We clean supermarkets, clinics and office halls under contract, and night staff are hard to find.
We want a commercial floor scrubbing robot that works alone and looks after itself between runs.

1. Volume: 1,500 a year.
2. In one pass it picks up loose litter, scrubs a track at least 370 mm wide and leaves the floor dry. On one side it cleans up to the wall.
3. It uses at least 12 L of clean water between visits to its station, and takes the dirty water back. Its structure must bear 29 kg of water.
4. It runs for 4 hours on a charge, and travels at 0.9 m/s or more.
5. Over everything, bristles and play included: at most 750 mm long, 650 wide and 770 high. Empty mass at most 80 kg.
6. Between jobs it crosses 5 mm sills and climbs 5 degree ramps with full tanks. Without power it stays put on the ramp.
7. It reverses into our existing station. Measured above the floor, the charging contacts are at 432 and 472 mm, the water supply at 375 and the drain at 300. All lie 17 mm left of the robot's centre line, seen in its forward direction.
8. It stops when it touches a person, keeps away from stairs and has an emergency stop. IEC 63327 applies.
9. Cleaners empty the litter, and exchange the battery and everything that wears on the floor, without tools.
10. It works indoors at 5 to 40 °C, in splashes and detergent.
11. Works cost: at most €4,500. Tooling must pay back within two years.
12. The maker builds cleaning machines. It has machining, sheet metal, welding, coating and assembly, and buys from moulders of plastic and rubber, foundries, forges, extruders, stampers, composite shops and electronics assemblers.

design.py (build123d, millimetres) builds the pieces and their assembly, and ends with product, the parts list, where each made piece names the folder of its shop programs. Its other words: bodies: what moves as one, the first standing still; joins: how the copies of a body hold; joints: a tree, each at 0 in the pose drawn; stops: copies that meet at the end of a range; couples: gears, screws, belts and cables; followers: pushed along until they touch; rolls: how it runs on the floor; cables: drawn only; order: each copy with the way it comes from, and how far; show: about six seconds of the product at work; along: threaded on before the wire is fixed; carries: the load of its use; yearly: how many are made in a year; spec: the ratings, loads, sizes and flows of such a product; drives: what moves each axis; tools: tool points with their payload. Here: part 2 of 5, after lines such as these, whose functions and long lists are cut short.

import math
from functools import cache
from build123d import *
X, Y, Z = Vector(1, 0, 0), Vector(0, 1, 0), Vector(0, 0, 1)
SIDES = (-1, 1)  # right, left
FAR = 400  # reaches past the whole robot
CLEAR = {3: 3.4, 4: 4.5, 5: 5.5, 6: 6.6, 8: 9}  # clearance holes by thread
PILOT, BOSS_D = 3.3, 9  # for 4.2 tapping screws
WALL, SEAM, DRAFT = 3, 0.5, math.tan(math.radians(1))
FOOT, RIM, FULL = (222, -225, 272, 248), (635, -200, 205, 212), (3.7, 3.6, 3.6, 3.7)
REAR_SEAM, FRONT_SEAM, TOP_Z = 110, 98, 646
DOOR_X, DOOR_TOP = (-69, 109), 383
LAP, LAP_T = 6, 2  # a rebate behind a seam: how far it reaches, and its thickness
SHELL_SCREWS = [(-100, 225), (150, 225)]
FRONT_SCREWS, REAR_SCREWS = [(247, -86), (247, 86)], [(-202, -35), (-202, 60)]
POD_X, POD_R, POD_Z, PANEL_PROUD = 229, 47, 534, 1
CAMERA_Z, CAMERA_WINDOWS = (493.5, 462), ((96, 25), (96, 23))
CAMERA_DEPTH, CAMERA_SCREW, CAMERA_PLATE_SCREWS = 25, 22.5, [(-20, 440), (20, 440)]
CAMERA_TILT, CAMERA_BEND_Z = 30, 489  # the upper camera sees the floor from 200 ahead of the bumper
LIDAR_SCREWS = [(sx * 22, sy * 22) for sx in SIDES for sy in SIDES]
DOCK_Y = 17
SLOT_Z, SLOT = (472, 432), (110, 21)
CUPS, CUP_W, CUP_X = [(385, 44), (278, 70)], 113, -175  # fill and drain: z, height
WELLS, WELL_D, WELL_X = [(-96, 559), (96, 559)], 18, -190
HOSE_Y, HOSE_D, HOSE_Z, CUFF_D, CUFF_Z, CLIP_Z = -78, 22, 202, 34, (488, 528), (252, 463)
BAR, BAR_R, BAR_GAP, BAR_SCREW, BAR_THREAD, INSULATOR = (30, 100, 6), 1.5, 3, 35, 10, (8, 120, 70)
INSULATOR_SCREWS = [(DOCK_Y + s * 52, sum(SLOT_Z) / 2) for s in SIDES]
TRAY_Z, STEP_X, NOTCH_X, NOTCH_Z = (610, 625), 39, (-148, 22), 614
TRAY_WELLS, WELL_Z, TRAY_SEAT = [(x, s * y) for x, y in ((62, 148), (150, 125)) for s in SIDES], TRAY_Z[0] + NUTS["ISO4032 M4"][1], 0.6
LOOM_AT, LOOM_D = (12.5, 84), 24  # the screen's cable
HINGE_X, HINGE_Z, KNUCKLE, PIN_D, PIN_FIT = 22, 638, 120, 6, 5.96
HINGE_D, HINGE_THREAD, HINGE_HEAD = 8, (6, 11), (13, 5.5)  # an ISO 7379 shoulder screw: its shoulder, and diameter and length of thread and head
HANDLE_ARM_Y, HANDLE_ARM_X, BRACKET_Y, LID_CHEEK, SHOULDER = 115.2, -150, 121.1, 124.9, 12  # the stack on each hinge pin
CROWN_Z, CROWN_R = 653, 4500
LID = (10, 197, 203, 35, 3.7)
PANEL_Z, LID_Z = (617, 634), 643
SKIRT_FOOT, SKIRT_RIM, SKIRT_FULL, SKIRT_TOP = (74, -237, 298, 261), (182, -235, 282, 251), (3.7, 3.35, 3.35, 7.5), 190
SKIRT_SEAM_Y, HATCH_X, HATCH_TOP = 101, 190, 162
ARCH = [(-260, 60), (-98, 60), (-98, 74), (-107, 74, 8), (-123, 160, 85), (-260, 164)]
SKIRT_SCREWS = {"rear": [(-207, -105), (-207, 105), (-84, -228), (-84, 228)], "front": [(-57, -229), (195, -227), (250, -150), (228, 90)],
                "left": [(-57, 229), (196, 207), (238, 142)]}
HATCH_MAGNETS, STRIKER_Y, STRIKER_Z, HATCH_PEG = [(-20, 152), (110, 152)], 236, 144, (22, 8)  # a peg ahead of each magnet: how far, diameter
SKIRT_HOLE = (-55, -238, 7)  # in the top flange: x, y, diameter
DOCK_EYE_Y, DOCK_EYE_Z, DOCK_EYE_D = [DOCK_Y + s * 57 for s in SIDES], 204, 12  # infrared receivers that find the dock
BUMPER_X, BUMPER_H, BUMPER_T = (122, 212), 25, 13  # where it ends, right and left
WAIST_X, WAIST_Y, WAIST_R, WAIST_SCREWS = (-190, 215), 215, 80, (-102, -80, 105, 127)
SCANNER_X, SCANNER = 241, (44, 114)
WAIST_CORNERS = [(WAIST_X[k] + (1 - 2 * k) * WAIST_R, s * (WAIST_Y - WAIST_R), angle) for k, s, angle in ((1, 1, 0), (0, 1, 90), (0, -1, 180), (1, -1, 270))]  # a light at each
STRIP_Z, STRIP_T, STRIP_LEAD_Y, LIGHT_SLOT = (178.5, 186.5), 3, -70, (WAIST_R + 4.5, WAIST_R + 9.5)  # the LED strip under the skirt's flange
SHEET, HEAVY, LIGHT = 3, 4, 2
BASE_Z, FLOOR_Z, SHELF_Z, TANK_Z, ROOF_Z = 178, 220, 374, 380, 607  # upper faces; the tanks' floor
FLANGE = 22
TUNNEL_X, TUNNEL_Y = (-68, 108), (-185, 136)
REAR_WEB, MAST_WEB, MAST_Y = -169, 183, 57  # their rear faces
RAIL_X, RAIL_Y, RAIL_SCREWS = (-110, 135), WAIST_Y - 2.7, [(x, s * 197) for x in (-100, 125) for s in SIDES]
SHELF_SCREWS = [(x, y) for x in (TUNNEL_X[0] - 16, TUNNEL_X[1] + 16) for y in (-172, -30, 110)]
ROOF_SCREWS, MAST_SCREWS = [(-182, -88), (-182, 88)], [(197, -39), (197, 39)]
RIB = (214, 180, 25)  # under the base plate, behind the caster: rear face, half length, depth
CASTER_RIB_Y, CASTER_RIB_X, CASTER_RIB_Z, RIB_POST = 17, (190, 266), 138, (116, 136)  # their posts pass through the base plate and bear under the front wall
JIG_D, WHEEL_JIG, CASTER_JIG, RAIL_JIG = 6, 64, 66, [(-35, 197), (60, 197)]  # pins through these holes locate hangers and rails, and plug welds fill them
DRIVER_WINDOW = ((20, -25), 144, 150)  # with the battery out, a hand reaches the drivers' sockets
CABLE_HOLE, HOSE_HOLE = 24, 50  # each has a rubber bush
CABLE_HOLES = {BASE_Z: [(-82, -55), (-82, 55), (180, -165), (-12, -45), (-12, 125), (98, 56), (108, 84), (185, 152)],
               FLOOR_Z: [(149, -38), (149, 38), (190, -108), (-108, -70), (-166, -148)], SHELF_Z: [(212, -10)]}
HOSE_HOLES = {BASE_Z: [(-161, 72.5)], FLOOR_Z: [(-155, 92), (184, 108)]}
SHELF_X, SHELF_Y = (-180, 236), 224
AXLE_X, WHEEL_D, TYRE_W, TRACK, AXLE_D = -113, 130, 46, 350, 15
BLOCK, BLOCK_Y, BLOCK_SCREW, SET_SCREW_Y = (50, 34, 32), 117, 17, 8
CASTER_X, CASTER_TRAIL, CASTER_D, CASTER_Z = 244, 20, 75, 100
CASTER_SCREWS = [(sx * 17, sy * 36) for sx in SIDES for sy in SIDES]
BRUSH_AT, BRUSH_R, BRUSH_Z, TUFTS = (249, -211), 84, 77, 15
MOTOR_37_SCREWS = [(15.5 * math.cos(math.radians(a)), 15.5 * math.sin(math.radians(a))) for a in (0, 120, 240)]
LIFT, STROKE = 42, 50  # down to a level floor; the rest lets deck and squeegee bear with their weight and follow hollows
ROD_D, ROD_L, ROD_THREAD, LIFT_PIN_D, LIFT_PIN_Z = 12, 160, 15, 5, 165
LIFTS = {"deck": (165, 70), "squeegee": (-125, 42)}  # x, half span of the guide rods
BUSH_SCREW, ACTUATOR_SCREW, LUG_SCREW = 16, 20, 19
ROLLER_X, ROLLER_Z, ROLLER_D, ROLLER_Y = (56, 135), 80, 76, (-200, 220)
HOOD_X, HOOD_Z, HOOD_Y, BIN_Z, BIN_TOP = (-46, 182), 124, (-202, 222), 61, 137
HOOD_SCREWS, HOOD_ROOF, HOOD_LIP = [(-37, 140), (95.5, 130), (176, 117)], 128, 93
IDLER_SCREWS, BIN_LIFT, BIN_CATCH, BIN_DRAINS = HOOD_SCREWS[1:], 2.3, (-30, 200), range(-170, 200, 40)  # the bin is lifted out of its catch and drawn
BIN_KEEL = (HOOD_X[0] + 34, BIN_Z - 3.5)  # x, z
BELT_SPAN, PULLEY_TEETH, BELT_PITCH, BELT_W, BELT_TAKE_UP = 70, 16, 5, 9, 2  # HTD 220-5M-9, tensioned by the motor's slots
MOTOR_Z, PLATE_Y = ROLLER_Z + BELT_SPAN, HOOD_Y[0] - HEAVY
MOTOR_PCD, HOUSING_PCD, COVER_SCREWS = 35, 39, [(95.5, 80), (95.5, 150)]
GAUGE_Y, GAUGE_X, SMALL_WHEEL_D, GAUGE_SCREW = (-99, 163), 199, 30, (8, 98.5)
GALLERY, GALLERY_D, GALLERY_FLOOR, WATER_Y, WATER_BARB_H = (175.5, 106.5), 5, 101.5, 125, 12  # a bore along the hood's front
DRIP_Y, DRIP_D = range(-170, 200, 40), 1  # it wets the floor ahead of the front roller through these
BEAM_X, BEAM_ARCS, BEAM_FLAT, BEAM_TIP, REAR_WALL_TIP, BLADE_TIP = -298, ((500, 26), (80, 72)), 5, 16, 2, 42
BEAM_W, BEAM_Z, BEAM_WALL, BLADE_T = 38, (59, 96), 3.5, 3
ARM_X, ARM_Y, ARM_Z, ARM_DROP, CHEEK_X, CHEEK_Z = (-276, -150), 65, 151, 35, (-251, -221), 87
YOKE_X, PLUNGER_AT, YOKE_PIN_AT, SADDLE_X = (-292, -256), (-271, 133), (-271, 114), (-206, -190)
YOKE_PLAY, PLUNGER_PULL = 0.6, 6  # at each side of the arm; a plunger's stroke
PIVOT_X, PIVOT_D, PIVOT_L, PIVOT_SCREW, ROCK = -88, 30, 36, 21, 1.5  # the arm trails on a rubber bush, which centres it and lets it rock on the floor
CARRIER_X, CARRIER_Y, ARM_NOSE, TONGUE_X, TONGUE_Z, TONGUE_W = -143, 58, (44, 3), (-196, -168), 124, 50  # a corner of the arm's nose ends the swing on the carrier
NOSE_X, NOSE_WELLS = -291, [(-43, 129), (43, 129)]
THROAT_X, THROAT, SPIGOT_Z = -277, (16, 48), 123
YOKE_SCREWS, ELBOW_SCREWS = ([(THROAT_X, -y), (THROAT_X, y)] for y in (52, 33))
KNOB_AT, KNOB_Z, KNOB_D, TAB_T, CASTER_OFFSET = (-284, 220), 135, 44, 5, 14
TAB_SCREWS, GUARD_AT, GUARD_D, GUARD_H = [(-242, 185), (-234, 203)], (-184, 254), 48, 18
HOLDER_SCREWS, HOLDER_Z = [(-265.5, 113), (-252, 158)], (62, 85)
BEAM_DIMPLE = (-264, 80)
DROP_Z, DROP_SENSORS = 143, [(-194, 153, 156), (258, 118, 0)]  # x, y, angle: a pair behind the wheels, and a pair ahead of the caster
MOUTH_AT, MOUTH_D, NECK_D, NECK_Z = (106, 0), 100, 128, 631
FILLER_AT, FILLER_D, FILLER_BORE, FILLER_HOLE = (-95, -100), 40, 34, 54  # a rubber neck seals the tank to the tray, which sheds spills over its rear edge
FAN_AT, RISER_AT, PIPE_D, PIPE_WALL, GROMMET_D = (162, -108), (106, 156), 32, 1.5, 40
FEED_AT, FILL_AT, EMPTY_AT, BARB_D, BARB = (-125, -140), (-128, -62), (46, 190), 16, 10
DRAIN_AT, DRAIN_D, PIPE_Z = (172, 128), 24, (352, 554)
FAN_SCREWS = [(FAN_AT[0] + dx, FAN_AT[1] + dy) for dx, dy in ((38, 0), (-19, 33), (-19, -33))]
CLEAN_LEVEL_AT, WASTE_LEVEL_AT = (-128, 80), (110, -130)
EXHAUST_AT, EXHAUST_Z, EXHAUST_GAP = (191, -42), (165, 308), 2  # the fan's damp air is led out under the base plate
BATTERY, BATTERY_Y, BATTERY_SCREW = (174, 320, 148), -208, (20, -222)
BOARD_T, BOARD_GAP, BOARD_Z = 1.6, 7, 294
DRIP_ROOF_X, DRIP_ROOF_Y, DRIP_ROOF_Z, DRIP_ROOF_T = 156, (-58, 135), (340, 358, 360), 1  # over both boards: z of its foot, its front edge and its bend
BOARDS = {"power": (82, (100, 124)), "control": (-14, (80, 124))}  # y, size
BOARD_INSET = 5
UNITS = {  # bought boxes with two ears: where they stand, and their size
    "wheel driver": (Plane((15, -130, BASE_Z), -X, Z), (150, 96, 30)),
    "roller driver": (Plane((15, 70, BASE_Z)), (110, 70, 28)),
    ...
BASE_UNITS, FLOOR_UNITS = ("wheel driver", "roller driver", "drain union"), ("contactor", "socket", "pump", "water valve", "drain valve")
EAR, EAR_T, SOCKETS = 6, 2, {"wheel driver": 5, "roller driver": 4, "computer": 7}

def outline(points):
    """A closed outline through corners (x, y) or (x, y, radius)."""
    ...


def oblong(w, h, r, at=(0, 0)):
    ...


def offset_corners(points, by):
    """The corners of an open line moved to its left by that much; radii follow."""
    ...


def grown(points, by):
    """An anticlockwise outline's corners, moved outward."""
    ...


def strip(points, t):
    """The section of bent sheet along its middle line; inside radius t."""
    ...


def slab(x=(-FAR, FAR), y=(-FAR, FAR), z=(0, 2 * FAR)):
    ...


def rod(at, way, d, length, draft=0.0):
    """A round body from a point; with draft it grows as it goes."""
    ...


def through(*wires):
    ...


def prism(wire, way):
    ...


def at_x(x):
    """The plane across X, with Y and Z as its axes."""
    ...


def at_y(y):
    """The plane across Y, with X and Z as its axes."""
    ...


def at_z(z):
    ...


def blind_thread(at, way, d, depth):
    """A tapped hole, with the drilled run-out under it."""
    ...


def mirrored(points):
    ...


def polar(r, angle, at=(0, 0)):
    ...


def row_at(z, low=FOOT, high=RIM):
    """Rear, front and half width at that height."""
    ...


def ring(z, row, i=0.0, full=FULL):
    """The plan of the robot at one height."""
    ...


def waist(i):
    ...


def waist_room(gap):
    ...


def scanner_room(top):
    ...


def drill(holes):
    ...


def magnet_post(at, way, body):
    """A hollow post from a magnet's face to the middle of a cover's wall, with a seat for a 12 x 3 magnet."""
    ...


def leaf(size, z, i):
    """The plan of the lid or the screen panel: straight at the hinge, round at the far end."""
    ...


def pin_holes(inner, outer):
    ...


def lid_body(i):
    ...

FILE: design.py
def make_lid(drilled=True):
    skirt = lambda low, high: through(leaf(LID, TRAY_Z[1], low), leaf(LID, CROWN_Z, high))  # the shut lid stands on it
    with BuildPart() as lid:
        add(lid_body(0))
        add(lid_body(WALL), mode=Mode.SUBTRACT)
        add((skirt(7.4, 7) - skirt(9, 9.4) - slab((-FAR, STEP_X + 6)) - slab(y=(-POD_R - 15, POD_R + 15))) & (lid_body(WALL / 2) + slab(z=(0, LID_Z))))
        for s in SIDES:  # cheeks for the hinge pins
            side = outline([(HINGE_X - 8, HINGE_Z - 8, 7), (HINGE_X + 8, HINGE_Z - 8, 7), (HINGE_X + 20, HINGE_Z + 10), (HINGE_X - 8.4, HINGE_Z + 10)])
            add(prism(at_y(FAR) * side, -Y * 2 * FAR) & through(*(at_z(HINGE_Z + z) * oblong(80, t, 0, (HINGE_X, s * (LID_CHEEK + 2))) for z, t in ((-9, 3), (11, 3.8)))))
        ear = outline([(HINGE_X + 8, LID_Z + 0.5), (HINGE_X + 9, LID_Z - 7), (HINGE_X + 30, LID_Z - 7), (HINGE_X + 36, LID_Z + 0.5)])  # the rim is drawn down at its rear corners
        add(prism(at_y(FAR) * ear, -Y * 2 * FAR) & (skirt(0.7, 0.2) - skirt(2.3, 2.9)))
        add(slab((0, HINGE_X + 15.5), (-LID_CHEEK, LID_CHEEK)), mode=Mode.SUBTRACT)
        if drilled:
            drill(pin_holes(LID_CHEEK - 4, LID_CHEEK + 5))
    return lid.part


@cache
def skirt_body(i):
    rows = ((SKIRT_FOOT[0] - 10 * i, i), (SKIRT_RIM[0] - 0.4 * i, i), (SKIRT_TOP - i, 7 + 0.4 * i))
    return through(*(ring(z, row_at(min(z, SKIRT_RIM[0]), SKIRT_FOOT, SKIRT_RIM), inset, SKIRT_FULL) for z, inset in rows))


@cache
def skirt_skin():
    with BuildPart() as skin:
        add(skirt_body(0))
        add(skirt_body(WALL), mode=Mode.SUBTRACT)
        add(waist_room(SEAM), mode=Mode.SUBTRACT)
        add([corner * light_slot() for corner in light_corners()], mode=Mode.SUBTRACT)
    return skin.part


def light_corners():
    return [Pos(x, y, SKIRT_TOP) * Rot(0, 0, angle) for x, y, angle in WAIST_CORNERS]


def light_slot():
    """Under a light guide."""
    inner, outer = LIGHT_SLOT
    section = Face(Plane.XZ * outline([(inner, -WALL - 1), (outer, -WALL - 1), (outer - 0.1, 1), (inner + 0.1, 1)]))
    return Rot(0, 0, 8) * Solid.revolve(section, 74, Axis.Z)


def skirt(name, room, *openings, laps=()):
    """A length of the skirt, on bosses that are screwed to the base plate from below."""
    with BuildPart() as part:
        add(skirt_skin())
        add(room, mode=Mode.INTERSECT)
        add(list(openings), mode=Mode.SUBTRACT)
        for rebate in laps:
            add(rebate)
        with Locations([(x, y, BASE_Z) for x, y in SKIRT_SCREWS[name]]):
            Cone(BOSS_D / 2 - 0.4, BOSS_D / 2 - 0.2, 10, align=(Align.CENTER, Align.CENTER, Align.MIN))
            Cone(PILOT / 2 + 0.1, PILOT / 2 - 0.05, 10, align=(Align.CENTER, Align.CENTER, Align.MIN), mode=Mode.SUBTRACT)
    return part.part


def hatch_room(gap):
    corners = [(-FAR, 0), (HATCH_X, 0), (HATCH_X, HATCH_TOP, 6), (-FAR, HATCH_TOP)]
    return prism(at_y(150) * outline(grown(corners, gap)), Y * 150)


def arch():
    return prism(at_y(FAR) * outline(ARCH), -Y * 2 * FAR)


def lap_back(i):
    """The upright back of the hatch's rebates, which dies into the leaning wall."""
    return through(*(ring(z, SKIRT_FOOT[1:], 2 * WALL + i + z * DRAFT * 0.6, SKIRT_FULL) for z in (0, FOOT[0])))


def hatch_lap(edge, way):
    """Backs the foot of the hatch at one end."""
    room = lambda reach, high: slab((edge - way * 4, edge + way * reach), (0, FAR), (SKIRT_FOOT[0], SKIRT_FOOT[0] + high))
    return (skirt_body(WALL / 2) & room(0, 50)) + (skirt_body(WALL + 0.2) & room(LAP, 14)) - lap_back(0)


def make_rear_skirt():
    edge = DOOR_X[0] - SEAM / 2
    return skirt("rear", slab((-FAR, edge)), arch(), laps=[hatch_lap(edge, 1)])


def bumper_hole():
    """For the switch edge's lead, behind the edge."""
    return [((BUMPER_X[0] + 20, -SKIRT_FOOT[3] - 1, SKIRT_FOOT[0] + BUMPER_H / 2), Y, 8, 8)]


def make_front_skirt(drilled=True):
    return skirt("front", slab((DOOR_X[0] + SEAM / 2, FAR), (-FAR, SKIRT_SEAM_Y - SEAM / 2)), scanner_room(FLOOR_Z), rod((*SKIRT_HOLE[:2], SKIRT_TOP - 1.2), Z, SKIRT_HOLE[2], 2),
                 *(rod(*hole) for hole in bumper_hole() if drilled))


def make_left_skirt():
    return skirt("left", slab((DOOR_X[0] + SEAM / 2, FAR), (SKIRT_SEAM_Y + SEAM / 2, FAR)), hatch_room(SEAM / 2), laps=[hatch_lap(HATCH_X + SEAM / 2, -1)])


def make_hatch():
    with BuildPart() as hatch:
        add(skirt_skin())
        add(hatch_room(-SEAM / 2) & slab((DOOR_X[0] + SEAM / 2, FAR)), mode=Mode.INTERSECT)
        for x, z in HATCH_MAGNETS:
            add(magnet_post((x, STRIKER_Y, z), Y, skirt_body))
            tip, d = (x + HATCH_PEG[0], STRIKER_Y - 6, z), HATCH_PEG[1] - 0.4
            add((rod(tip, Y, d, 40, DRAFT) & skirt_body(WALL / 2)) - (rod(tip, Y, d - 3, 40, -DRAFT / 2) & skirt_body(WALL - 0.3)))
    return hatch.part


def make_bumper():
    low, high = SKIRT_FOOT[0], SKIRT_FOOT[0] + BUMPER_H
    rows = ((low, 4), (low + 5, 0), (high - 5, 0), (high, 4))
    with BuildPart() as bumper:
        add(through(*(ring(z, row_at(z, SKIRT_FOOT, SKIRT_RIM), inset - BUMPER_T, SKIRT_FULL) for z, inset in rows)))
        add(through(*(ring(z, row_at(z, SKIRT_FOOT, SKIRT_RIM), 0, SKIRT_FULL) for z in (low - 5, high + 5))), mode=Mode.SUBTRACT)
        with BuildSketch():
            Polygon((BUMPER_X[0], -FAR), (FAR, -FAR), (FAR, FAR), (BUMPER_X[1], FAR), (BUMPER_X[1], 0), (BUMPER_X[0], 0), align=None)
        extrude(amount=FAR, mode=Mode.INTERSECT)
    return bumper.part


def waist_holes():
    holes = [((x, s * (WAIST_Y + 2), HOSE_Z), Y * -s, CLEAR[4], 9) for x in WAIST_SCREWS for s in SIDES]
    holes += [((WAIST_X[0] - 2, y, DOCK_EYE_Z), X, DOCK_EYE_D + 0.2, 10) for y in DOCK_EYE_Y]
    return holes + [((WAIST_X[0] - 2, HOSE_Y, HOSE_Z), X, HOSE_D + 0.5, 14), ((WAIST_X[1] + 2, 0, HOSE_Z), -X, 10, 10), ((WAIST_X[1] + 2, STRIP_LEAD_Y, sum(STRIP_Z) / 2 + 1), -X, 5, 10)]


def waist_body(i):
    return through(at_z(BASE_Z - i) * waist(i - 0.2), at_z(FLOOR_Z - SHEET + i) * waist(i + 0.2))


def make_waist_ring(drilled=True):
    with BuildPart() as band:
        add(waist_body(0))
        add(waist_body(2.5), mode=Mode.SUBTRACT)
        if drilled:
            drill(waist_holes())
    return band.part


def make_light_guide():
    with BuildPart() as guide:
        with BuildSketch(Plane.XZ):
            Polygon((WAIST_R + 3, 0), (WAIST_R + 16, 0), (WAIST_R + 15, 2), (WAIST_R + 4, 2), align=None)
        revolve(axis=Axis.Z, revolution_arc=90)
    return guide.part


# ---------------------------------------------------------------- frame

def holes(places, d):
    """Round holes in the sketch at hand; a tapped one has its thread's diameter."""
    with Locations(list(places)):
        Circle(d / 2, mode=Mode.SUBTRACT)


def window(at, w, h, r):
    add(Face(oblong(w, h, r, at)), mode=Mode.SUBTRACT)


def bore(plane, places, d, depth):
    """Holes that go into a face of the part at hand."""
    drill([(plane.from_local_coords(p), -plane.z_dir, d, depth) for p in places])


def ears(*names):
    """Where the two screws of each bought box stand."""
    return [UNITS[n][0].from_local_coords((s * (UNITS[n][1][0] / 2 + EAR), 0)) for n in names for s in SIDES]


def in_plan(points):
    return [(p.X, p.Y) for p in points]


def guide_rods():
    return [(x, s * y) for x, y in LIFTS.values() for s in SIDES]


def bush_screws():
    return [(x + s * BUSH_SCREW, y) for x, y in guide_rods() for s in SIDES]


def actuator_screws():
    return [(x + s * ACTUATOR_SCREW, 0) for x, _ in LIFTS.values() for s in SIDES]


SCANNER_SCREWS = [(SCANNER_X, s * 31) for s in SIDES]
DRIP_ROOF_SCREWS = [(y, DRIP_ROOF_Z[0] + 8) for y, _ in BOARDS.values()]
FOOT_SCREWS = mirrored(SHELL_SCREWS) + FRONT_SCREWS + REAR_SCREWS


def make_base_plate():
    with BuildPart() as plate:
        with BuildSketch(at_z(BASE_Z)):
            add(Face(outline([(-222, -240, 135), (271, -240, 62), (271, 240, 128), (-222, 240, 135)])))
            holes(guide_rods(), ROD_D + 3)
            holes([(x, 0) for x, _ in LIFTS.values()], ROD_D + 4)
            holes(actuator_screws() + sum(SKIRT_SCREWS.values(), []), CLEAR[4])
            holes(bush_screws() + SCANNER_SCREWS, 4)
            holes(in_plan(ears(*BASE_UNITS)), 3)
            holes(FOOT_SCREWS, 13)  # for screw and driver
            holes(mirrored([(AXLE_X + s * WHEEL_JIG, BLOCK_Y) for s in SIDES] + [(CASTER_X, CASTER_JIG)] + RAIL_JIG), JIG_D)
            for s in SIDES:
                window((sum(RIB_POST) / 2, s * CASTER_RIB_Y), RIB_POST[1] - RIB_POST[0] + 0.4, HEAVY + 0.4, 0)
            holes(HOSE_HOLES[BASE_Z], HOSE_HOLE)
            holes(CABLE_HOLES[BASE_Z], CABLE_HOLE)
            holes([EXHAUST_AT], PIPE_D + 1)
        extrude(amount=-HEAVY)
    return plate.part


def make_cross_rib():
    x, half, deep = RIB
    top = BASE_Z - HEAVY
    with BuildPart() as rib:
        with BuildSketch(at_x(x)):
            add(Face(outline([(-half, top), (-half, top - 8, 3), (-half / 2, top - deep, 20), (half / 2, top - deep, 20), (half, top - 8, 3), (half, top)])))
        extrude(amount=HEAVY)
    return rib.part


def make_caster_rib():
    """Stands in the caster's hanger, and leads the blow of a sill back to the front wall."""
    (knee, front), low, waist_z, top, floor = CASTER_RIB_X, CASTER_Z + HEAVY, CASTER_RIB_Z, BASE_Z - HEAVY, FLOOR_Z - SHEET
    with BuildPart() as rib:
        with BuildSketch(Plane.XZ):
            add(Face(outline([(RIB_POST[0], waist_z + 16, 4), (RIB_POST[1] + 4, waist_z, 20), (knee, waist_z, 10), (RIB[0], low, 6), (front, low, 4), (front, top),
                              (RIB_POST[1], top), (RIB_POST[1], floor, 2), (RIB_POST[0], floor, 2)])))
            window((RIB[0] + HEAVY / 2, top), HEAVY + 0.4, 2 * RIB[2] + 0.4, 0)
        extrude(amount=HEAVY / 2, both=True)
    return rib.part


def make_side_rail():
    """Its web's outer face is Y = 0, and its middle X = 0."""
    mid, h, t = sum(RAIL_X) / 2, FLOOR_Z - SHEET - BASE_Z, SHEET
    with BuildPart() as rail:
        with BuildSketch(Plane.YZ):
            add(strip([(FLANGE + t, t / 2), (t / 2, t / 2), (t / 2, h - t / 2), (FLANGE + t, h - t / 2)], t))
        extrude(amount=RAIL_X[1] - mid, both=True)
        bore(Plane.XZ, [(x - mid, HOSE_Z - BASE_Z) for x in WAIST_SCREWS], CLEAR[4], t)
        bore(at_z(h), [(x - mid, y + RAIL_Y) for x, y in RAIL_SCREWS if y < 0], CLEAR[5], t)
        bore(at_z(t), [(x - mid, RAIL_Y - y) for x, y in RAIL_JIG], JIG_D, t)
    return rail.part


def make_floor_plate():
    with BuildPart() as plate:
        with BuildSketch(at_z(FLOOR_Z)):
            add(Face(outline([(-211, -235, 130), (259, -235, 125), (259, 235, 125), (-211, 235, 130)])))
            window((-212, HOSE_Y), 30, 44, 6)
            window(*DRIVER_WINDOW, 12)
            holes(guide_rods(), 25)
            for x, _ in LIFTS.values():
                window((x + math.copysign(14, x), 0), 66, 36, 8)
            holes(FOOT_SCREWS, CLEAR[4])
            holes(in_plan(ears(*FLOOR_UNITS)), 3)
            holes(RAIL_SCREWS + [BATTERY_SCREW], CLEAR[5])
            holes(HOSE_HOLES[FLOOR_Z], HOSE_HOLE)
            holes(CABLE_HOLES[FLOOR_Z], CABLE_HOLE)
            holes([EXHAUST_AT], GROMMET_D)
        extrude(amount=-SHEET)
    return plate.part


def board_screws(name):
    y, (w, h) = BOARDS[name]
    return [(y + sy * (w / 2 - BOARD_INSET), BOARD_Z + sz * (h / 2 - BOARD_INSET)) for sy in SIDES for sz in SIDES]


def tunnel_wall(x, out, *hole_sets):
    """A channel beside the battery, with its flanges turned away from it."""
    t, top = SHEET, SHELF_Z - SHEET
    web, tip = x + out * t / 2, x + out * (FLANGE + t)
    with BuildPart() as wall:
        with BuildSketch(at_y(TUNNEL_Y[1])):
            add(strip([(tip, FLOOR_Z + t / 2), (web, FLOOR_Z + t / 2), (web, top - t / 2), (tip, top - t / 2)], t))
        extrude(amount=TUNNEL_Y[1] - TUNNEL_Y[0])
        bore(at_z(top), [p for p in SHELF_SCREWS if p[0] * out > 0], CLEAR[5], t)
        for places, d in hole_sets:
            bore(at_x(web + t / 2), places, d, t)
    return wall.part


def make_rear_wall():
    return tunnel_wall(TUNNEL_X[0], -1, ([(p.Y, p.Z) for p in ears("computer")], 3), ([(y, 300) for y in (0, 80)], 50))


def make_front_wall():
    return tunnel_wall(TUNNEL_X[1], 1, (board_screws("power") + board_screws("control"), 4.2), (DRIP_ROOF_SCREWS, 3))


def make_drip_roof():
    """Sheds what leaks through the shelf past the boards and their plugs."""
    x, (foot, edge, bend), t = TUNNEL_X[1] + SHEET + DRIP_ROOF_T / 2, DRIP_ROOF_Z, DRIP_ROOF_T
    with BuildPart() as roof:
        with BuildSketch(at_y(DRIP_ROOF_Y[1])):
            add(strip([(x, foot), (x, bend), (DRIP_ROOF_X, edge)], t))
        extrude(amount=DRIP_ROOF_Y[1] - DRIP_ROOF_Y[0])
        bore(at_x(x + t / 2), [p for name in BOARDS for p in board_screws(name) if p[1] > foot], 7, t)
        bore(at_x(x + t / 2), DRIP_ROOF_SCREWS, CLEAR[3], t)
    return roof.part


def make_shelf():
    with BuildPart() as shelf:
        with BuildSketch(at_z(SHELF_Z)):
            rear, front = SHELF_X
            add(Face(outline([(rear, -SHELF_Y, 95), (front, -SHELF_Y, 120), (front, SHELF_Y, 120), (rear, SHELF_Y, 95)])))
            window((rear, DOCK_Y), 19, CUP_W + 16, 3)
            window((-172, DOCK_Y), 32, 30, 5)
            holes(SHELF_SCREWS, CLEAR[5])
            holes(FAN_SCREWS, CLEAR[4])
            holes([FAN_AT, RISER_AT], PIPE_D + 4)
            holes([DRAIN_AT, CLEAN_LEVEL_AT], DRAIN_D)
            holes([FEED_AT, FILL_AT, EMPTY_AT], BARB_D)
            holes(CABLE_HOLES[SHELF_Z], CABLE_HOLE)
        extrude(amount=-SHEET)
    return shelf.part


def upright(x, out, half):
    """A web that stands on the shelf, with a flange under the roof plate."""
    web, top = x + SHEET / 2, ROOF_Z - 1.5 * SHEET
    return prism(at_y(half) * strip([(web, SHELF_Z), (web, top), (web + out * (FLANGE - 1), top)], SHEET).outer_wire(), -Y * 2 * half)


def make_rear_upright():
    with BuildPart() as part:
        add(upright(REAR_WEB, -1, REAR_SEAM - 2))
        with BuildSketch(at_x(REAR_WEB + SHEET)):
            add(Face(oblong(124, 80, 6, (0, ROOF_Z))))  # for the stop button
            add(Face(oblong(34, 30, 6, (DOCK_Y, SHELF_Z))))
            for z in SLOT_Z:
                add(Face(oblong(2 * BAR_SCREW + 16, 22, 5, (DOCK_Y, z))))
        extrude(amount=-FLANGE - 2 * SHEET, mode=Mode.SUBTRACT)
        bore(at_x(REAR_WEB + SHEET), WELLS, CLEAR[5], SHEET)
        bore(at_x(REAR_WEB + SHEET), INSULATOR_SCREWS, 3, SHEET)
        bore(at_z(ROOF_Z - SHEET), ROOF_SCREWS, CLEAR[5], SHEET)
    return part.part


def camera_planes():
    """The backs of the upper and the lower camera."""
    x, (c, s) = MAST_WEB + SHEET + LIGHT / 2, polar(1, CAMERA_TILT)
    up, out = Vector(s, 0, c), Vector(c, 0, -s)
    return [Plane(Vector(x, 0, CAMERA_BEND_Z) + up * 14.5 + out * LIGHT / 2, Y, out), Plane((x + LIGHT / 2, 0, CAMERA_Z[1]), Y, X)]


def make_mast():
    with BuildPart() as mast:
        add(upright(MAST_WEB, 1, MAST_Y))
        for s in SIDES:
            add(slab(y=(s * 48, s * FAR), z=(ROOF_Z - 30, ROOF_Z)), mode=Mode.SUBTRACT)
        bore(at_x(MAST_WEB + SHEET), [(s * CAMERA_SCREW, CAMERA_Z[1]) for s in SIDES], 8, SHEET)  # room for the heads of the lower camera's screws
        bore(at_x(MAST_WEB + SHEET), CAMERA_PLATE_SCREWS, 3, SHEET)
        bore(at_z(ROOF_Z - SHEET), MAST_SCREWS, CLEAR[5], SHEET)
    return mast.part


def make_camera_plate():
    """Both cameras come off with it, from the front; its top leans forward."""
    x = MAST_WEB + SHEET + LIGHT / 2
    with BuildPart() as plate:
        with BuildSketch(Plane.XZ):
            add(strip([(x, CAMERA_PLATE_SCREWS[0][1] - 7), (x, CAMERA_BEND_Z), polar(25, 90 - CAMERA_TILT, (x, CAMERA_BEND_Z))], LIGHT))
        extrude(amount=30, both=True)
        bore(at_x(x + LIGHT / 2), CAMERA_PLATE_SCREWS, CLEAR[3], LIGHT)
        for plane in camera_planes():
            bore(plane, [(s * CAMERA_SCREW, 0) for s in SIDES], CLEAR[3], LIGHT)
    return plate.part


def make_roof_plate():
    right = [(-160, -62, 6), (-191, -62, 3), (-191, -163, 68), (184, -163, 40), (198, -48, 3), (205, -48, 3)]
    with BuildPart() as roof:
        with BuildSketch(at_z(ROOF_Z)):
            add(Face(outline(right + [(x, -y, r) for x, y, r in right[::-1]])))
            holes([MOUTH_AT], NECK_D + 9)
            holes([FILLER_AT], FILLER_HOLE)
            holes([WASTE_LEVEL_AT, LOOM_AT], LOOM_D + 6)  # the cable touches the collar only
            holes(ROOF_SCREWS + MAST_SCREWS, CLEAR[5])
            holes(TRAY_WELLS, CLEAR[4])
        extrude(amount=-SHEET)
    return roof.part


def make_lidar_seat():
    web, low, high = MAST_WEB + 7, ROOF_Z + SHEET / 2, TOP_Z - SHEET / 2
    with BuildPart() as seat:
        with BuildSketch(Plane.XZ):
            add(strip([(web + FLANGE - 4, low), (web, low), (web, high), (POD_X + 28, high)], SHEET))
        extrude(amount=27, both=True)
        bore(at_z(TOP_Z), [(POD_X + x, y) for x, y in LIDAR_SCREWS], 3, SHEET)
        bore(at_z(TOP_Z), [(POD_X, 0)], 16, SHEET)
    return seat.part


def angle_bracket(foot, rise, width):
    """Its foot lies on Z = 0 and runs along +Y; its upright's outer face is Y = 0."""
    return prism(at_x(-width / 2) * strip([(foot, SHEET / 2), (SHEET / 2, SHEET / 2), (SHEET / 2, rise)], SHEET).outer_wire(), X * width)

def make_hinge_bracket():
    h = HINGE_Z - ROOF_Z
    with BuildPart() as bracket:
        add(angle_bracket(FLANGE, h + 9, 20))
        fillet(bracket.edges().filter_by(Axis.Y).group_by(Axis.Z)[-1], 8)
        bore(Plane.XZ, [(0, h)], HINGE_D + 0.2, SHEET)
    return bracket.part


DROP_TAB = (BASE_Z - HEAVY - DROP_Z, 19)  # depth of its holes, and their half pitch


def make_drop_tab():
    """Hangs a drop sensor under the base plate."""
    with BuildPart() as tab:
        add(angle_bracket(FLANGE - 8, DROP_TAB[0] + 9, 50))
        fillet(tab.edges().filter_by(Axis.Y).group_by(Axis.Z)[-1], 5)
        bore(Plane.XZ, [(s * DROP_TAB[1], DROP_TAB[0]) for s in SIDES], 3, SHEET)
    return tab.part


def make_hatch_striker():
    """Takes a magnet and a peg of the hatch; it ends above the way of bin, idler plate and rollers."""
    top = BASE_Z - HEAVY
    with BuildPart() as tab:
        add(angle_bracket(FLANGE - 8, top - STRIKER_Z, 44))
        fillet(tab.edges().filter_by(Axis.Y).group_by(Axis.Z)[-1], 3)
        bore(Plane.XZ, [(HATCH_PEG[0] / 2, top - HATCH_MAGNETS[0][1])], HATCH_PEG[1], SHEET)
    return tab.part


def hanger(half, drop, width, splay=0):
    """A top hat along X that hangs from Z = 0."""
    t, top = HEAVY, half + splay
    points = [(-top - 20, -t / 2), (-top, -t / 2), (-half, t / 2 - drop), (half, t / 2 - drop), (top, -t / 2), (top + 20, -t / 2)]
    return prism(at_y(width / 2) * strip(points, t).outer_wire(), -Y * width)


def make_wheel_hanger():
    drop = BASE_Z - HEAVY - WHEEL_D / 2 - BLOCK[2] / 2
    with BuildPart() as part:
        add(hanger(35, drop, BLOCK[1], 16))
        bore(at_z(HEAVY - drop), [(s * BLOCK_SCREW, 0) for s in SIDES], CLEAR[6], HEAVY)
        bore(Plane.XY, [(s * WHEEL_JIG, 0) for s in SIDES], JIG_D, HEAVY)
    return part.part


def make_caster_hanger():
    drop = BASE_Z - HEAVY - CASTER_Z
    with BuildPart() as part:
        add(hanger(53, drop, 52))
        bore(at_z(HEAVY - drop), [(y, x) for x, y in CASTER_SCREWS], CLEAR[6], HEAVY)
        bore(Plane.XY, [(s * CASTER_JIG, 0) for s in SIDES], JIG_D, HEAVY)
    return part.part


def make_brush_bracket():
    """About the side brush's axis; Z = 0 is its underside."""
    h, t = BASE_Z - HEAVY - BRUSH_Z, HEAVY
    with BuildPart() as bracket:
        with BuildSketch(Plane.XZ):
            add(strip([(22, t / 2), (-34, t / 2), (-34, h - t / 2), (-10, h - t / 2)], t))
        extrude(amount=23, both=True)
        fillet(bracket.edges().filter_by(Axis.Z).group_by(Axis.X)[-1], 16)
        bore(at_z(t), [(0, 0)], 12.4, t)
        bore(at_z(t), MOTOR_37_SCREWS, CLEAR[3], t)
    return bracket.part


def make_axle_block():
    """About the axle, which runs along Y; two set screws bear on the axle's flat."""
    with BuildPart() as block:
        Box(*BLOCK)
        bore(at_y(-BLOCK[1] / 2), [(0, 0)], AXLE_D, BLOCK[1])
        bore(at_z(BLOCK[2] / 2), [(s * BLOCK_SCREW, 0) for s in SIDES], CLEAR[6], BLOCK[2])
        drill([((0, s * SET_SCREW_Y, -BLOCK[2] / 2), Z, 6, BLOCK[2] / 2) for s in SIDES])
    return block.part


# ---------------------------------------------------------------- lifts

def make_guide_rod():
    with BuildPart() as part:
        Cylinder(ROD_D / 2, ROD_L, align=(Align.CENTER, Align.CENTER, Align.MIN))
        chamfer(part.edges().filter_by(GeomType.CIRCLE), 0.5)
        add(blind_thread((0, 0, 0), Z, 6, ROD_THREAD), mode=Mode.SUBTRACT)
    return part.part


def lift_lug(pin, thread):
    """A bridge that hangs on the actuator's cross pin, so that the load can ride up over a sill."""
    t, half, top = LIGHT, ROD_D / 2 + 3 + LIGHT / 2, pin + LIFT_PIN_D / 2 + LIGHT / 2
    with BuildPart() as lug:
        with BuildSketch(Plane.YZ):
            add(strip([(-LUG_SCREW - 6, t / 2), (-half, t / 2), (-half, top), (half, top), (half, t / 2), (LUG_SCREW + 6, t / 2)], t))
        extrude(amount=12, both=True)
        fillet(lug.edges().filter_by(Axis.Z).filter_by(lambda e: abs(e.center().Y) > LUG_SCREW), 4)
        bore(at_z(top + t / 2), [(0, 0)], ROD_D + 0.5, t)
        bore(at_z(t), [(0, s * LUG_SCREW) for s in SIDES], CLEAR[thread], t)
    return lug.part


def make_deck_lug():
    return lift_lug(LIFT_PIN_Z - HOOD_Z, 4)


def make_squeegee_lug():
    return lift_lug(LIFT_PIN_Z - ARM_Z, 3)


# ---------------------------------------------------------------- roller deck

def hood_section():
    """Outline of the extrusion: a shelf for the bin, a roof under which the litter flies back, and a thick front for screws and water."""
    (rear, front), t, z, roof = HOOD_X, SHEET, HOOD_Z, HOOD_ROOF
    port = lambda at, base: [(at[0] + 5, base), (at[0] + 5, at[1] + 5, 4), (at[0] - 5, at[1] + 5, 4), (at[0] - 5, base)]
    cheek = GALLERY[0] - 5
    return [(rear, BIN_Z - t, 2), (-14, BIN_Z - t), (-14, BIN_Z), (rear + t, BIN_Z), (rear + t, BIN_TOP - t), (17, BIN_TOP - t), (17, roof - t), (143, roof - t), (149, z - 5),
            (cheek, z - 5), (cheek, GALLERY_FLOOR, 2), (front - 5, GALLERY_FLOOR), (front - 5, HOOD_LIP), (front, HOOD_LIP), (front, z, 2), (149, z), (145, roof),
            *port(HOOD_SCREWS[1], roof), (20, roof), (20, BIN_TOP, 2), *port(HOOD_SCREWS[0], BIN_TOP), (rear, BIN_TOP, 2)]


def hood_taps():
    """Point, way, thread, depth."""
    ends = [((x, end, z), Y * way, d, depth) for end, way, ports in zip(HOOD_Y, (1, -1), (HOOD_SCREWS, IDLER_SCREWS))
            for (x, z), d, depth in [(p, 5, 14) for p in ports] + [(GALLERY, 6, 8)]]
    top = [((LIFTS["deck"][0], s * LUG_SCREW, HOOD_Z), -Z, 4, 5) for s in SIDES] + [((GALLERY[0], WATER_Y, HOOD_Z), -Z, 6, 11)]
    return ends + top + [((HOOD_X[1], g + s * GAUGE_SCREW[0], GAUGE_SCREW[1]), -X, 4, 5) for g in GAUGE_Y for s in SIDES]


def hood_holes():
    """For the guide rods' screws, the bin's catch, and the water's way in and out."""
    x, z = GALLERY
    water = [((x, WATER_Y, HOOD_Z), -Z, GALLERY_D, HOOD_Z - z - 1)] + [((x, y, GALLERY_FLOOR), Z, DRIP_D, 3) for y in DRIP_Y]
    return [((*p, HOOD_Z), -Z, CLEAR[6], 5) for p in guide_rods()[:2]] + [((*BIN_CATCH, BIN_Z - SHEET), Z, CLEAR[6], SHEET)] + water


def make_hood():
    with BuildPart() as hood:
        with BuildSketch(at_y(HOOD_Y[1])):
            add(Face(outline(hood_section())))
            holes([GALLERY], GALLERY_D)
        extrude(amount=HOOD_Y[1] - HOOD_Y[0])
        drill(hood_taps() + hood_holes())
    return hood.part


def end_plate(rear, top):
    front = HOOD_X[1]
    return Face(outline([(rear, BIN_Z - SHEET, 3), (ROLLER_X[1] + 24, BIN_Z - SHEET, 10), (front, HOOD_LIP, 5), (front, HOOD_Z, 3), *top]))


def motor_screws():
    return [polar(MOTOR_PCD / 2, a, (x, MOTOR_Z)) for x in ROLLER_X for a in (0, 180)]


def housing_screws():
    return [polar(HOUSING_PCD / 2, a, (x, ROLLER_Z)) for x in ROLLER_X for a in HOUSING_ANGLES]


def make_drive_plate():
    top = MOTOR_Z + 22.5
    with BuildPart() as plate:
        with BuildSketch(at_y(HOOD_Y[0])):
            add(end_plate(HOOD_X[0], [(ROLLER_X[1] + 25, HOOD_Z + 12, 5), (ROLLER_X[1] + 25, top, 14), (ROLLER_X[0] - 25, top, 14),
                                      *((x, HOOD_SCREWS[0][1] + 8, 5) for x in (ROLLER_X[0] - 25, HOOD_X[0]))]))
            holes([(x, ROLLER_Z) for x in ROLLER_X], 30.2)
            for places, d in (([(x, MOTOR_Z) for x in ROLLER_X], 25.2), (motor_screws(), CLEAR[4])):
                with Locations(places):
                    SlotCenterToCenter(BELT_TAKE_UP, d, rotation=90, mode=Mode.SUBTRACT)
            holes(housing_screws(), 3)
            holes(HOOD_SCREWS, CLEAR[5])
            holes(COVER_SCREWS, 4)
        extrude(amount=HEAVY)
    return plate.part


def make_idler_plate():
    """It leaves the bin's end free."""
    rear = ROLLER_X[0] - ROLLER_D / 2
    with BuildPart() as plate:
        with BuildSketch(at_y(HOOD_Y[1])):
            add(end_plate(rear, [(IDLER_SCREWS[0][0], IDLER_SCREWS[0][1] + 8, 20), (rear, HOOD_ROOF + 2, 3)]))
            holes([(x, ROLLER_Z) for x in ROLLER_X], CLEAR[6])
            holes(IDLER_SCREWS, CLEAR[5])
        extrude(amount=-HEAVY)
    return plate.part


COVER_DEPTH = 24


def belt_cover_body(i):
    """Z points away from the drive plate; X and Y are the robot's X and Z."""
    mid, size = (sum(ROLLER_X) / 2, (ROLLER_Z + MOTOR_Z) / 2 - 1.5), (ROLLER_X[1] - ROLLER_X[0] + 52, BELT_SPAN + 48)
    body = through(*(at_z(z) * oblong(size[0] - 2 * d, size[1] - 2 * d, 24 - d, mid) for z, d in ((-i, i), (COVER_DEPTH - i, i + 0.5))))
    return body.fillet(3.5 - i, body.edges().group_by(Axis.Z)[-1]).cut(*(rod((*p, LIGHT - i), Z, 10 + 2 * i, 30, DRAFT) for p in COVER_SCREWS))


def make_belt_cover():
    with BuildPart() as cover:
        add(belt_cover_body(0))
        add(belt_cover_body(LIGHT - 0.1), mode=Mode.SUBTRACT)
        for p in COVER_SCREWS:
            add(rod((*p, 0), Z, 12, 1))
        bore(at_z(LIGHT), COVER_SCREWS, CLEAR[4], LIGHT)
    return cover.part


HOUSING = [(10.5, -12), (14.5, -12), (15, -11.5), (15, 0), (23, 0), (23, 3), (12.3, 3), (12.005, 2.7), (12.005, -9), (10.5, -9)]  # the seat is 24 H7
DRIVE_SHAFT = [(0, -40), (5.2, -40), (5.99, -38.5), (5.99, -13), (7.5, -13), (7.5, -9), (6.005, -9), (6.005, 2.4), (5.7, 2.9), (3.99, 2.9), (3.99, 19.5), (3.5, 20), (0, 20)]  # the seat is 12 m5
IDLER_STUB = [(3, 0), (7.5, 0), (7.5, 2), (5.99, 2), (5.99, 9.5), (5.2, 11), (3, 11)]
DOG_Z, FLAT_R, FLAT_Z, HOUSING_ANGLES, RETAINER_T = -22, 3.5, 6, (90, 210, 330), 1


def make_bearing_housing():
    """For two 6901 bearings; Z = 0 is the drive plate's outer face."""
    with BuildPart() as housing:
        with BuildSketch(Plane.XZ):
            Polygon(*HOUSING, align=None)
        revolve(axis=Axis.Z)
        bore(at_z(3), [polar(HOUSING_PCD / 2, a) for a in HOUSING_ANGLES], CLEAR[3], 3)
    return housing.part


def make_bearing_retainer():
    """Keeps the outer rings against their shoulder."""
    with BuildPart() as ring:
        with BuildSketch():
            add(Face(outline([(*polar(HOUSING[4][0] + 3.5, a), 3.5) for a in HOUSING_ANGLES])))
            Circle(HOUSING[0][0], mode=Mode.SUBTRACT)
            holes([polar(HOUSING_PCD / 2, a) for a in HOUSING_ANGLES], CLEAR[3])
        extrude(amount=RETAINER_T)
    return ring.part


def make_drive_shaft():
    with BuildPart() as shaft:
        with BuildSketch(Plane.XZ):
            Polygon(*DRIVE_SHAFT, align=None)
        revolve(axis=Axis.Z)
        add(slab((FLAT_R, 10), z=(FLAT_Z, 21)), mode=Mode.SUBTRACT)  # for the pulley's set screw
        drill([((-7, 0, DOG_Z), X, 4, 14)])
    return shaft.part


def make_idler_stub():
    with BuildPart() as stub:
        with BuildSketch(Plane.XZ):
            Polygon(*IDLER_STUB, align=None)
        revolve(axis=Axis.Z)
    return stub.part


def bin_body(i):
    rear, front, low, high = HOOD_X[0] + SHEET + 0.3, 16.5, BIN_Z + i, BIN_TOP - SHEET - BIN_LIFT + i
    return through(*(at_z(z) * oblong(front - rear - 2 * d, HOOD_Y[1] - HOOD_Y[0] - 0.6 - 2 * d, 6 - d, ((front + rear) / 2, sum(HOOD_Y) / 2)) for z, d in ((low, i + 1.3), (high, i))))


def bin_mouth():
    """The rear roller throws through it."""
    return prism(at_x(8) * outline([(ROLLER_Y[0] + 10, 84, 6), (ROLLER_Y[1] - 10, 84, 6), (ROLLER_Y[1] - 7, 150), (ROLLER_Y[0] + 7, 150)]), X * 12)


def make_litter_bin():
    top, mid, end, (keel, low) = BIN_TOP - SHEET - BIN_LIFT, HOOD_X[0] + 33, HOOD_Y[1], BIN_KEEL
    with BuildPart() as tray:
        add(bin_body(0))
        add(slab((mid - 18, mid + 18), (end - 1.5, end + 15), (top - 1.8, top)))  # a grip, with a lip for the fingertips
        add(through(*(at_z(z) * oblong(36 - d, 1.8 - d, 0, (mid, end + 15)) for z, d in ((top, -0.2), (top - 10, 0.2)))))
        add(through(*(at_z(z) * oblong(t, HOOD_Y[1] - HOOD_Y[0] - 12 + t, 0, (keel, sum(HOOD_Y) / 2)) for z, t in ((BIN_Z + 0.5, 1.6), (low, 1.3)))))  # turned round, it meets the hood's shelf
        add(rod((*BIN_CATCH, BIN_Z - 1.5), Z, 5.2, 2, 0.2))
        add(bin_body(1.8), mode=Mode.SUBTRACT)
        add(bin_mouth(), mode=Mode.SUBTRACT)
        drill([((x, y, BIN_Z), Z, 3, 2) for x in (-3, 7) for y in BIN_DRAINS])
    return tray.part


# ---------------------------------------------------------------- squeegee

def beam_line(tip):
    """The corners of the squeegee's curve, from its right tip to its left."""
    (big, first), (small, last) = BEAM_ARCS
    reach, turn = big * math.tan(math.radians(first)), small * math.tan(math.radians(last - first) / 2)
    apex = (BEAM_X + big - big / math.cos(math.radians(first)), 0)
    knee = polar(reach + BEAM_FLAT + turn, 90 - first, apex)
    end = polar(turn + tip, 90 - last, knee)
    return [(end[0], -end[1]), (knee[0], -knee[1], small), (*apex, big), (*knee, small), end]


def sweep_band(z, near, far, tip):
    """The strip between two distances ahead of the squeegee's curve."""
    return at_z(z) * outline(offset_corners(beam_line(tip), -near) + offset_corners(beam_line(tip), -far)[::-1])


def channel(inset, low, high, tip, eased=0):
    """A drafted body along the squeegee, that far inside the beam's faces."""
    lean = lambda z: (z - BEAM_Z[0]) * DRAFT
    rows = [(low, 0), (high - eased, 0)] + [(high, eased)] * bool(eased)
    return through(*(sweep_band(z, inset + lean(z) + d, BEAM_W - inset - lean(z) - d, tip - lean(z)) for z, d in rows))


def beam_taps():
    return mirrored(TAB_SCREWS + [GUARD_AT]) + YOKE_SCREWS


def throat(z, grow=0.0):
    return at_z(z) * oblong(THROAT[0] + 2 * grow, THROAT[1] + 2 * grow, THROAT[0] / 2 - 1 + grow, (THROAT_X, 0))


def make_beam(drilled=True):
    low, top = BEAM_Z
    with BuildPart() as beam:
        add(channel(0, low, top, BEAM_TIP))
        fillet(beam.faces().sort_by(Axis.Z)[-1].edges(), 1.5)
        add(channel(BEAM_WALL, low - 1, top - HEAVY, BEAM_TIP + 5, 1), mode=Mode.SUBTRACT)
        for s in SIDES:  # the rear wall ends early, so that the blade's tip can give
            x, y = beam_line(REAR_WALL_TIP)[-1]
            tip = Pos(x, s * y) * Rot(0, 0, s * (90 - BEAM_ARCS[1][1]))
            add(tip * through(*(at_z(z) * oblong(40 + 2 * d, 2 * (BEAM_WALL + 1 + d), 0, (20, 0)) for z, d in ((low - 1, 0), (top + 1, 0.7)))), mode=Mode.SUBTRACT)
        for p in beam_taps():
            add(rod((*p, top - 10), Z, 10, 7, 2 * DRAFT))
        add([rod((*p, top - 1.2), Z, 4, 2, 0.1) for p in mirrored([BEAM_DIMPLE])], mode=Mode.SUBTRACT)
        add(through(throat(top - HEAVY - 1), throat(top + 1, 0.15)), mode=Mode.SUBTRACT)
        if drilled:
            bore(at_z(top), beam_taps(), 5, 10)
            bore(at_z(top), mirrored(HOLDER_SCREWS), CLEAR[4], HEAVY)
    return beam.part


HOLDER_INSET = BEAM_WALL + BLADE_T - 0.2
BLADE_INSETS, BLADE_Z = (BEAM_WALL + 0.3, BEAM_W - BEAM_WALL - BLADE_T - 0.3), (LIFT, BEAM_Z[1] - HEAVY - 1)
NOTCH_ANGLES, NOTCH, PEG_ANGLES, PEG = (-20, -10, 0, 10, 20), (10, 6), (-23, -14, -5, 5, 14, 23), (8, 3)  # on the long arc; width and height


def on_long_arc(inset, angles, z):
    big = BEAM_ARCS[0][0]
    return [Pos(*polar(big - inset, 180 + angle, (BEAM_X + big, 0)), z) * Rot(0, 0, angle) for angle in angles]


def holder_room():
    low, top = HOLDER_Z
    return through(*(sweep_band(z, HOLDER_INSET + wall, BEAM_W - HOLDER_INSET - wall, 4.5 - wall) for z, wall in ((low + 2.4, 2.7), (top + 1, 2.35))))


def make_blade_holder():
    """A trough with the blades on its pegs; drawn up, it wedges them against the beam. Its floor keeps the air low and fast."""
    (low, top), roof, half = HOLDER_Z, BEAM_Z[1] - HEAVY, THROAT[1] / 2
    tapered = lambda y0, y1, z0, z1, lean: prism(at_x(-FAR) * outline([(y0, z0), (y1, z0), (y1 - lean, z1), (y0 + lean, z1)]), X * FAR)
    with BuildPart() as holder:
        add(channel(HOLDER_INSET, low, top, 5))
        add(holder_room(), mode=Mode.SUBTRACT)
        add(channel(HOLDER_INSET + 2.8, low - 1, top, 0) & slab(y=(-half, half)), mode=Mode.SUBTRACT)
        for y in (-half - 2.5, half + 0.1):  # two cross walls lead the air up to the throat
            add(tapered(y, y + 2.4, low + 1, roof - 0.5, 0.4) & channel(HOLDER_INSET + 1, low, roof, 0))
        for inset in (HOLDER_INSET - 0.5, BEAM_W - HOLDER_INSET + 0.5):
            with Locations(on_long_arc(inset, PEG_ANGLES, low + PEG[1] / 2)):
                Box(3, *PEG)
        for p in mirrored(HOLDER_SCREWS):
            add(rod((*p, roof), -Z, 9.5, roof - low - 1, DRAFT * 0.7))
            add(rod((*p, roof), -Z, 4.7, roof - low - 2.4, -DRAFT * 0.7), mode=Mode.SUBTRACT)
        bore(at_z(roof), mirrored(HOLDER_SCREWS), 5, 6)  # seats of the inserts
    return holder.part


def blade(inset, tip, notches=()):
    with BuildPart() as part:
        add(prism(sweep_band(BLADE_Z[0], inset, inset + BLADE_T, tip), Z * (BLADE_Z[1] - BLADE_Z[0])))
        with Locations(on_long_arc(inset, PEG_ANGLES, HOLDER_Z[0] + PEG[1] / 2)):
            Box(12, PEG[0] + 3, PEG[1] + 0.2, mode=Mode.SUBTRACT)
        for place in on_long_arc(inset, notches, BLADE_Z[0]):  # they let the water in
            with Locations(place):
                Box(12, NOTCH[0], 2 * NOTCH[1], mode=Mode.SUBTRACT)
    return part.part


def make_rear_blade():
    return blade(BLADE_INSETS[0], BLADE_TIP)


def make_front_blade():
    return blade(BLADE_INSETS[1], BEAM_TIP, NOTCH_ANGLES)


def make_end_blade():
    """Shuts the channel between the blades at the holder's end; X runs across, and Y = 0 is bonded to the holder"""
    with BuildPart() as part:
        with BuildSketch(Plane.XZ):
            Rectangle(BLADE_INSETS[1] - BLADE_INSETS[0] - BLADE_T, HOLDER_Z[1] - BLADE_Z[0] - 2, align=(Align.CENTER, Align.MIN))
        extrude(amount=-BLADE_T)
    return part.part


def end_blade_places():
    (x, y), angle = offset_corners(beam_line(5), -BEAM_W / 2)[-1][:2], BEAM_ARCS[1][1]
    return [Pos(x, s * y, BLADE_Z[0]) * Rot(0, 0, s * (90 - angle) - 90) * Pos(0, -0.25) for s in SIDES]


def make_yoke():
    t, z, y = HEAVY, BEAM_Z[1] + HEAVY / 2, ARM_Y + YOKE_PLAY + HEAVY / 2
    with BuildPart() as yoke:
        with BuildSketch(at_x(YOKE_X[0])):
            add(strip([(-y, ARM_Z - 3), (-y, z), (y, z), (y, ARM_Z - 3)], t))
        extrude(amount=YOKE_X[1] - YOKE_X[0])
        fillet(yoke.edges().filter_by(Axis.Y).group_by(Axis.Z)[-1], 8)
        add(prism(throat(BEAM_Z[1]), Z * t), mode=Mode.SUBTRACT)
        bore(at_z(z + t / 2), YOKE_SCREWS, CLEAR[5], t)
        bore(at_z(z + t / 2), ELBOW_SCREWS, 3, t)
        bore(at_y(-y - t), [PLUNGER_AT], 8, 2 * (y + t))
        bore(at_y(-y - t), [YOKE_PIN_AT], PIN_FIT, 2 * (y + t))
    return yoke.part


ELBOW_Z, ELBOW_TOP, SPIGOT_X = BEAM_Z[1] + HEAVY, 144, -240


def elbow_room(grow):
    body = through(throat(ELBOW_Z - 1 + grow, grow), throat(ELBOW_TOP - LIGHT + grow, grow - 0.7))
    return body.fillet(3 + grow, body.edges().group_by(Axis.Z)[-1])


def spigot_bore():
    return rod((THROAT_X + 4, 0, SPIGOT_Z), X, PIPE_D - 5, SPIGOT_X - THROAT_X + 20, DRAFT / 1.5)


def make_suction_elbow():
    with BuildPart() as elbow:
        add(elbow_room(LIGHT) - slab(z=(0, ELBOW_Z)))
        with BuildSketch(at_z(ELBOW_Z)):
            with Locations((THROAT_X, 0)):
                RectangleRounded(THROAT[0] + 5, 2 * ELBOW_SCREWS[1][1] + 14, 8)
            holes(ELBOW_SCREWS, CLEAR[3])
        extrude(amount=LIGHT)
        add(rod((SPIGOT_X, 0, SPIGOT_Z), -X, PIPE_D - 0.6, SPIGOT_X - THROAT_X - 4, DRAFT * 0.7))
        add([elbow_room(0), spigot_bore()], mode=Mode.SUBTRACT)
    return elbow.part


PIVOT_SCREWS, PIVOT_Z = [(PIVOT_X + s * PIVOT_SCREW, 0) for s in SIDES], ARM_Z - TAB_T - PIVOT_L / 2
NOSE_CORNER = Vector(PIVOT_X - ARM_X[1] + ARM_NOSE[1], ARM_NOSE[0] - ARM_NOSE[1])
SWING = round(math.degrees(math.acos((PIVOT_X - CARRIER_X + ARM_NOSE[1]) / NOSE_CORNER.length)) - NOSE_CORNER.get_angle(X), 1)  # it takes a guard roller inside the skirt's width


def make_squeegee_arm():
    t, z, y = SHEET, ARM_Z - SHEET / 2, ARM_Y - SHEET / 2
    (pin_x, pin_z), slot, (nose, corner) = YOKE_PIN_AT, PIN_D / 2 + 0.2, ARM_NOSE
    back, low, deep = ARM_X[0] - 4, ARM_Z - ARM_DROP, pin_z - 8
    with BuildPart() as arm:
        with BuildSketch(at_x(back)):
            add(strip([(-y, CHEEK_Z), (-y, z), (y, z), (y, CHEEK_Z)], t))
        extrude(amount=ARM_X[1] + 1 - back)
        with BuildSketch(at_y(FAR)):  # leaves a cheek at each side, ahead of the beam
            add(Face(outline([(CHEEK_X[1], 0), (0, 0), (0, low), (CHEEK_X[1], low, 3)])))
            add(Face(outline([(-FAR, 0), (CHEEK_X[0], 0), (CHEEK_X[0], deep, 3), (-FAR, deep)])))
            mouth = lambda s: [(pin_x + s * (slot + 1.5), deep), (pin_x + s * slot, deep + 3), (pin_x + s * slot, pin_z + slot, slot - 0.1)]
            add(Face(outline(mouth(1) + mouth(-1)[::-1])))  # the yoke's pins go up into these slots
        extrude(amount=2 * FAR, mode=Mode.SUBTRACT)
        with BuildSketch(at_z(ARM_Z + 1)):
            add(Face(oblong(2 * (ARM_X[0] + 10 - back), 2 * (ARM_Y - 9), 1, (back, 0))))
            add(Face(outline([(SADDLE_X[1], FAR), (SADDLE_X[1], nose, 12), (ARM_X[1], nose, corner), (ARM_X[1], -nose, corner), (ARM_X[1] - 12, -nose, 3), (ARM_X[1] - 12, -FAR),
                              (0, -FAR), (0, FAR)])))  # its nose, and on the left the way of the suction hose
        extrude(amount=-60, mode=Mode.SUBTRACT)
        for well, _ in NOSE_WELLS:  # two tabs for the nose cover
            with BuildSketch(at_y(well)):
                add(strip([(ARM_X[0] + 11, z), (ARM_X[0] + t / 2, z), (ARM_X[0] + t / 2, NOSE_WELLS[0][1] - 8)], t))
            extrude(amount=9, both=True)
        bore(at_x(ARM_X[0] + t), NOSE_WELLS, 3, t)
        for face in (-ARM_Y, ARM_Y - t):
            bore(at_y(face), [PLUNGER_AT], 5.2, t)
    return arm.part


def make_arm_tongue():
    """Welded under the arm's nose, it reaches under the carrier to the pivot"""
    t, (rear, step) = TAB_T, TONGUE_X
    high, low = ARM_Z - SHEET - t / 2, TONGUE_Z - t / 2
    with BuildPart() as tongue:
        with BuildSketch(Plane.XZ):
            add(strip([(rear, high), (step, high), (step + high - low, low), (PIVOT_X + PIVOT_SCREW + 10, low)], t))
        extrude(amount=TONGUE_W / 2, both=True)
        fillet(tongue.edges().filter_by(Axis.Z).group_by(Axis.X)[-1], 18)
        bore(at_z(TONGUE_Z), [(PIVOT_X, 0)], PIVOT_D + 0.3, t)
        bore(at_z(TONGUE_Z), PIVOT_SCREWS, 5, t)
    return tongue.part
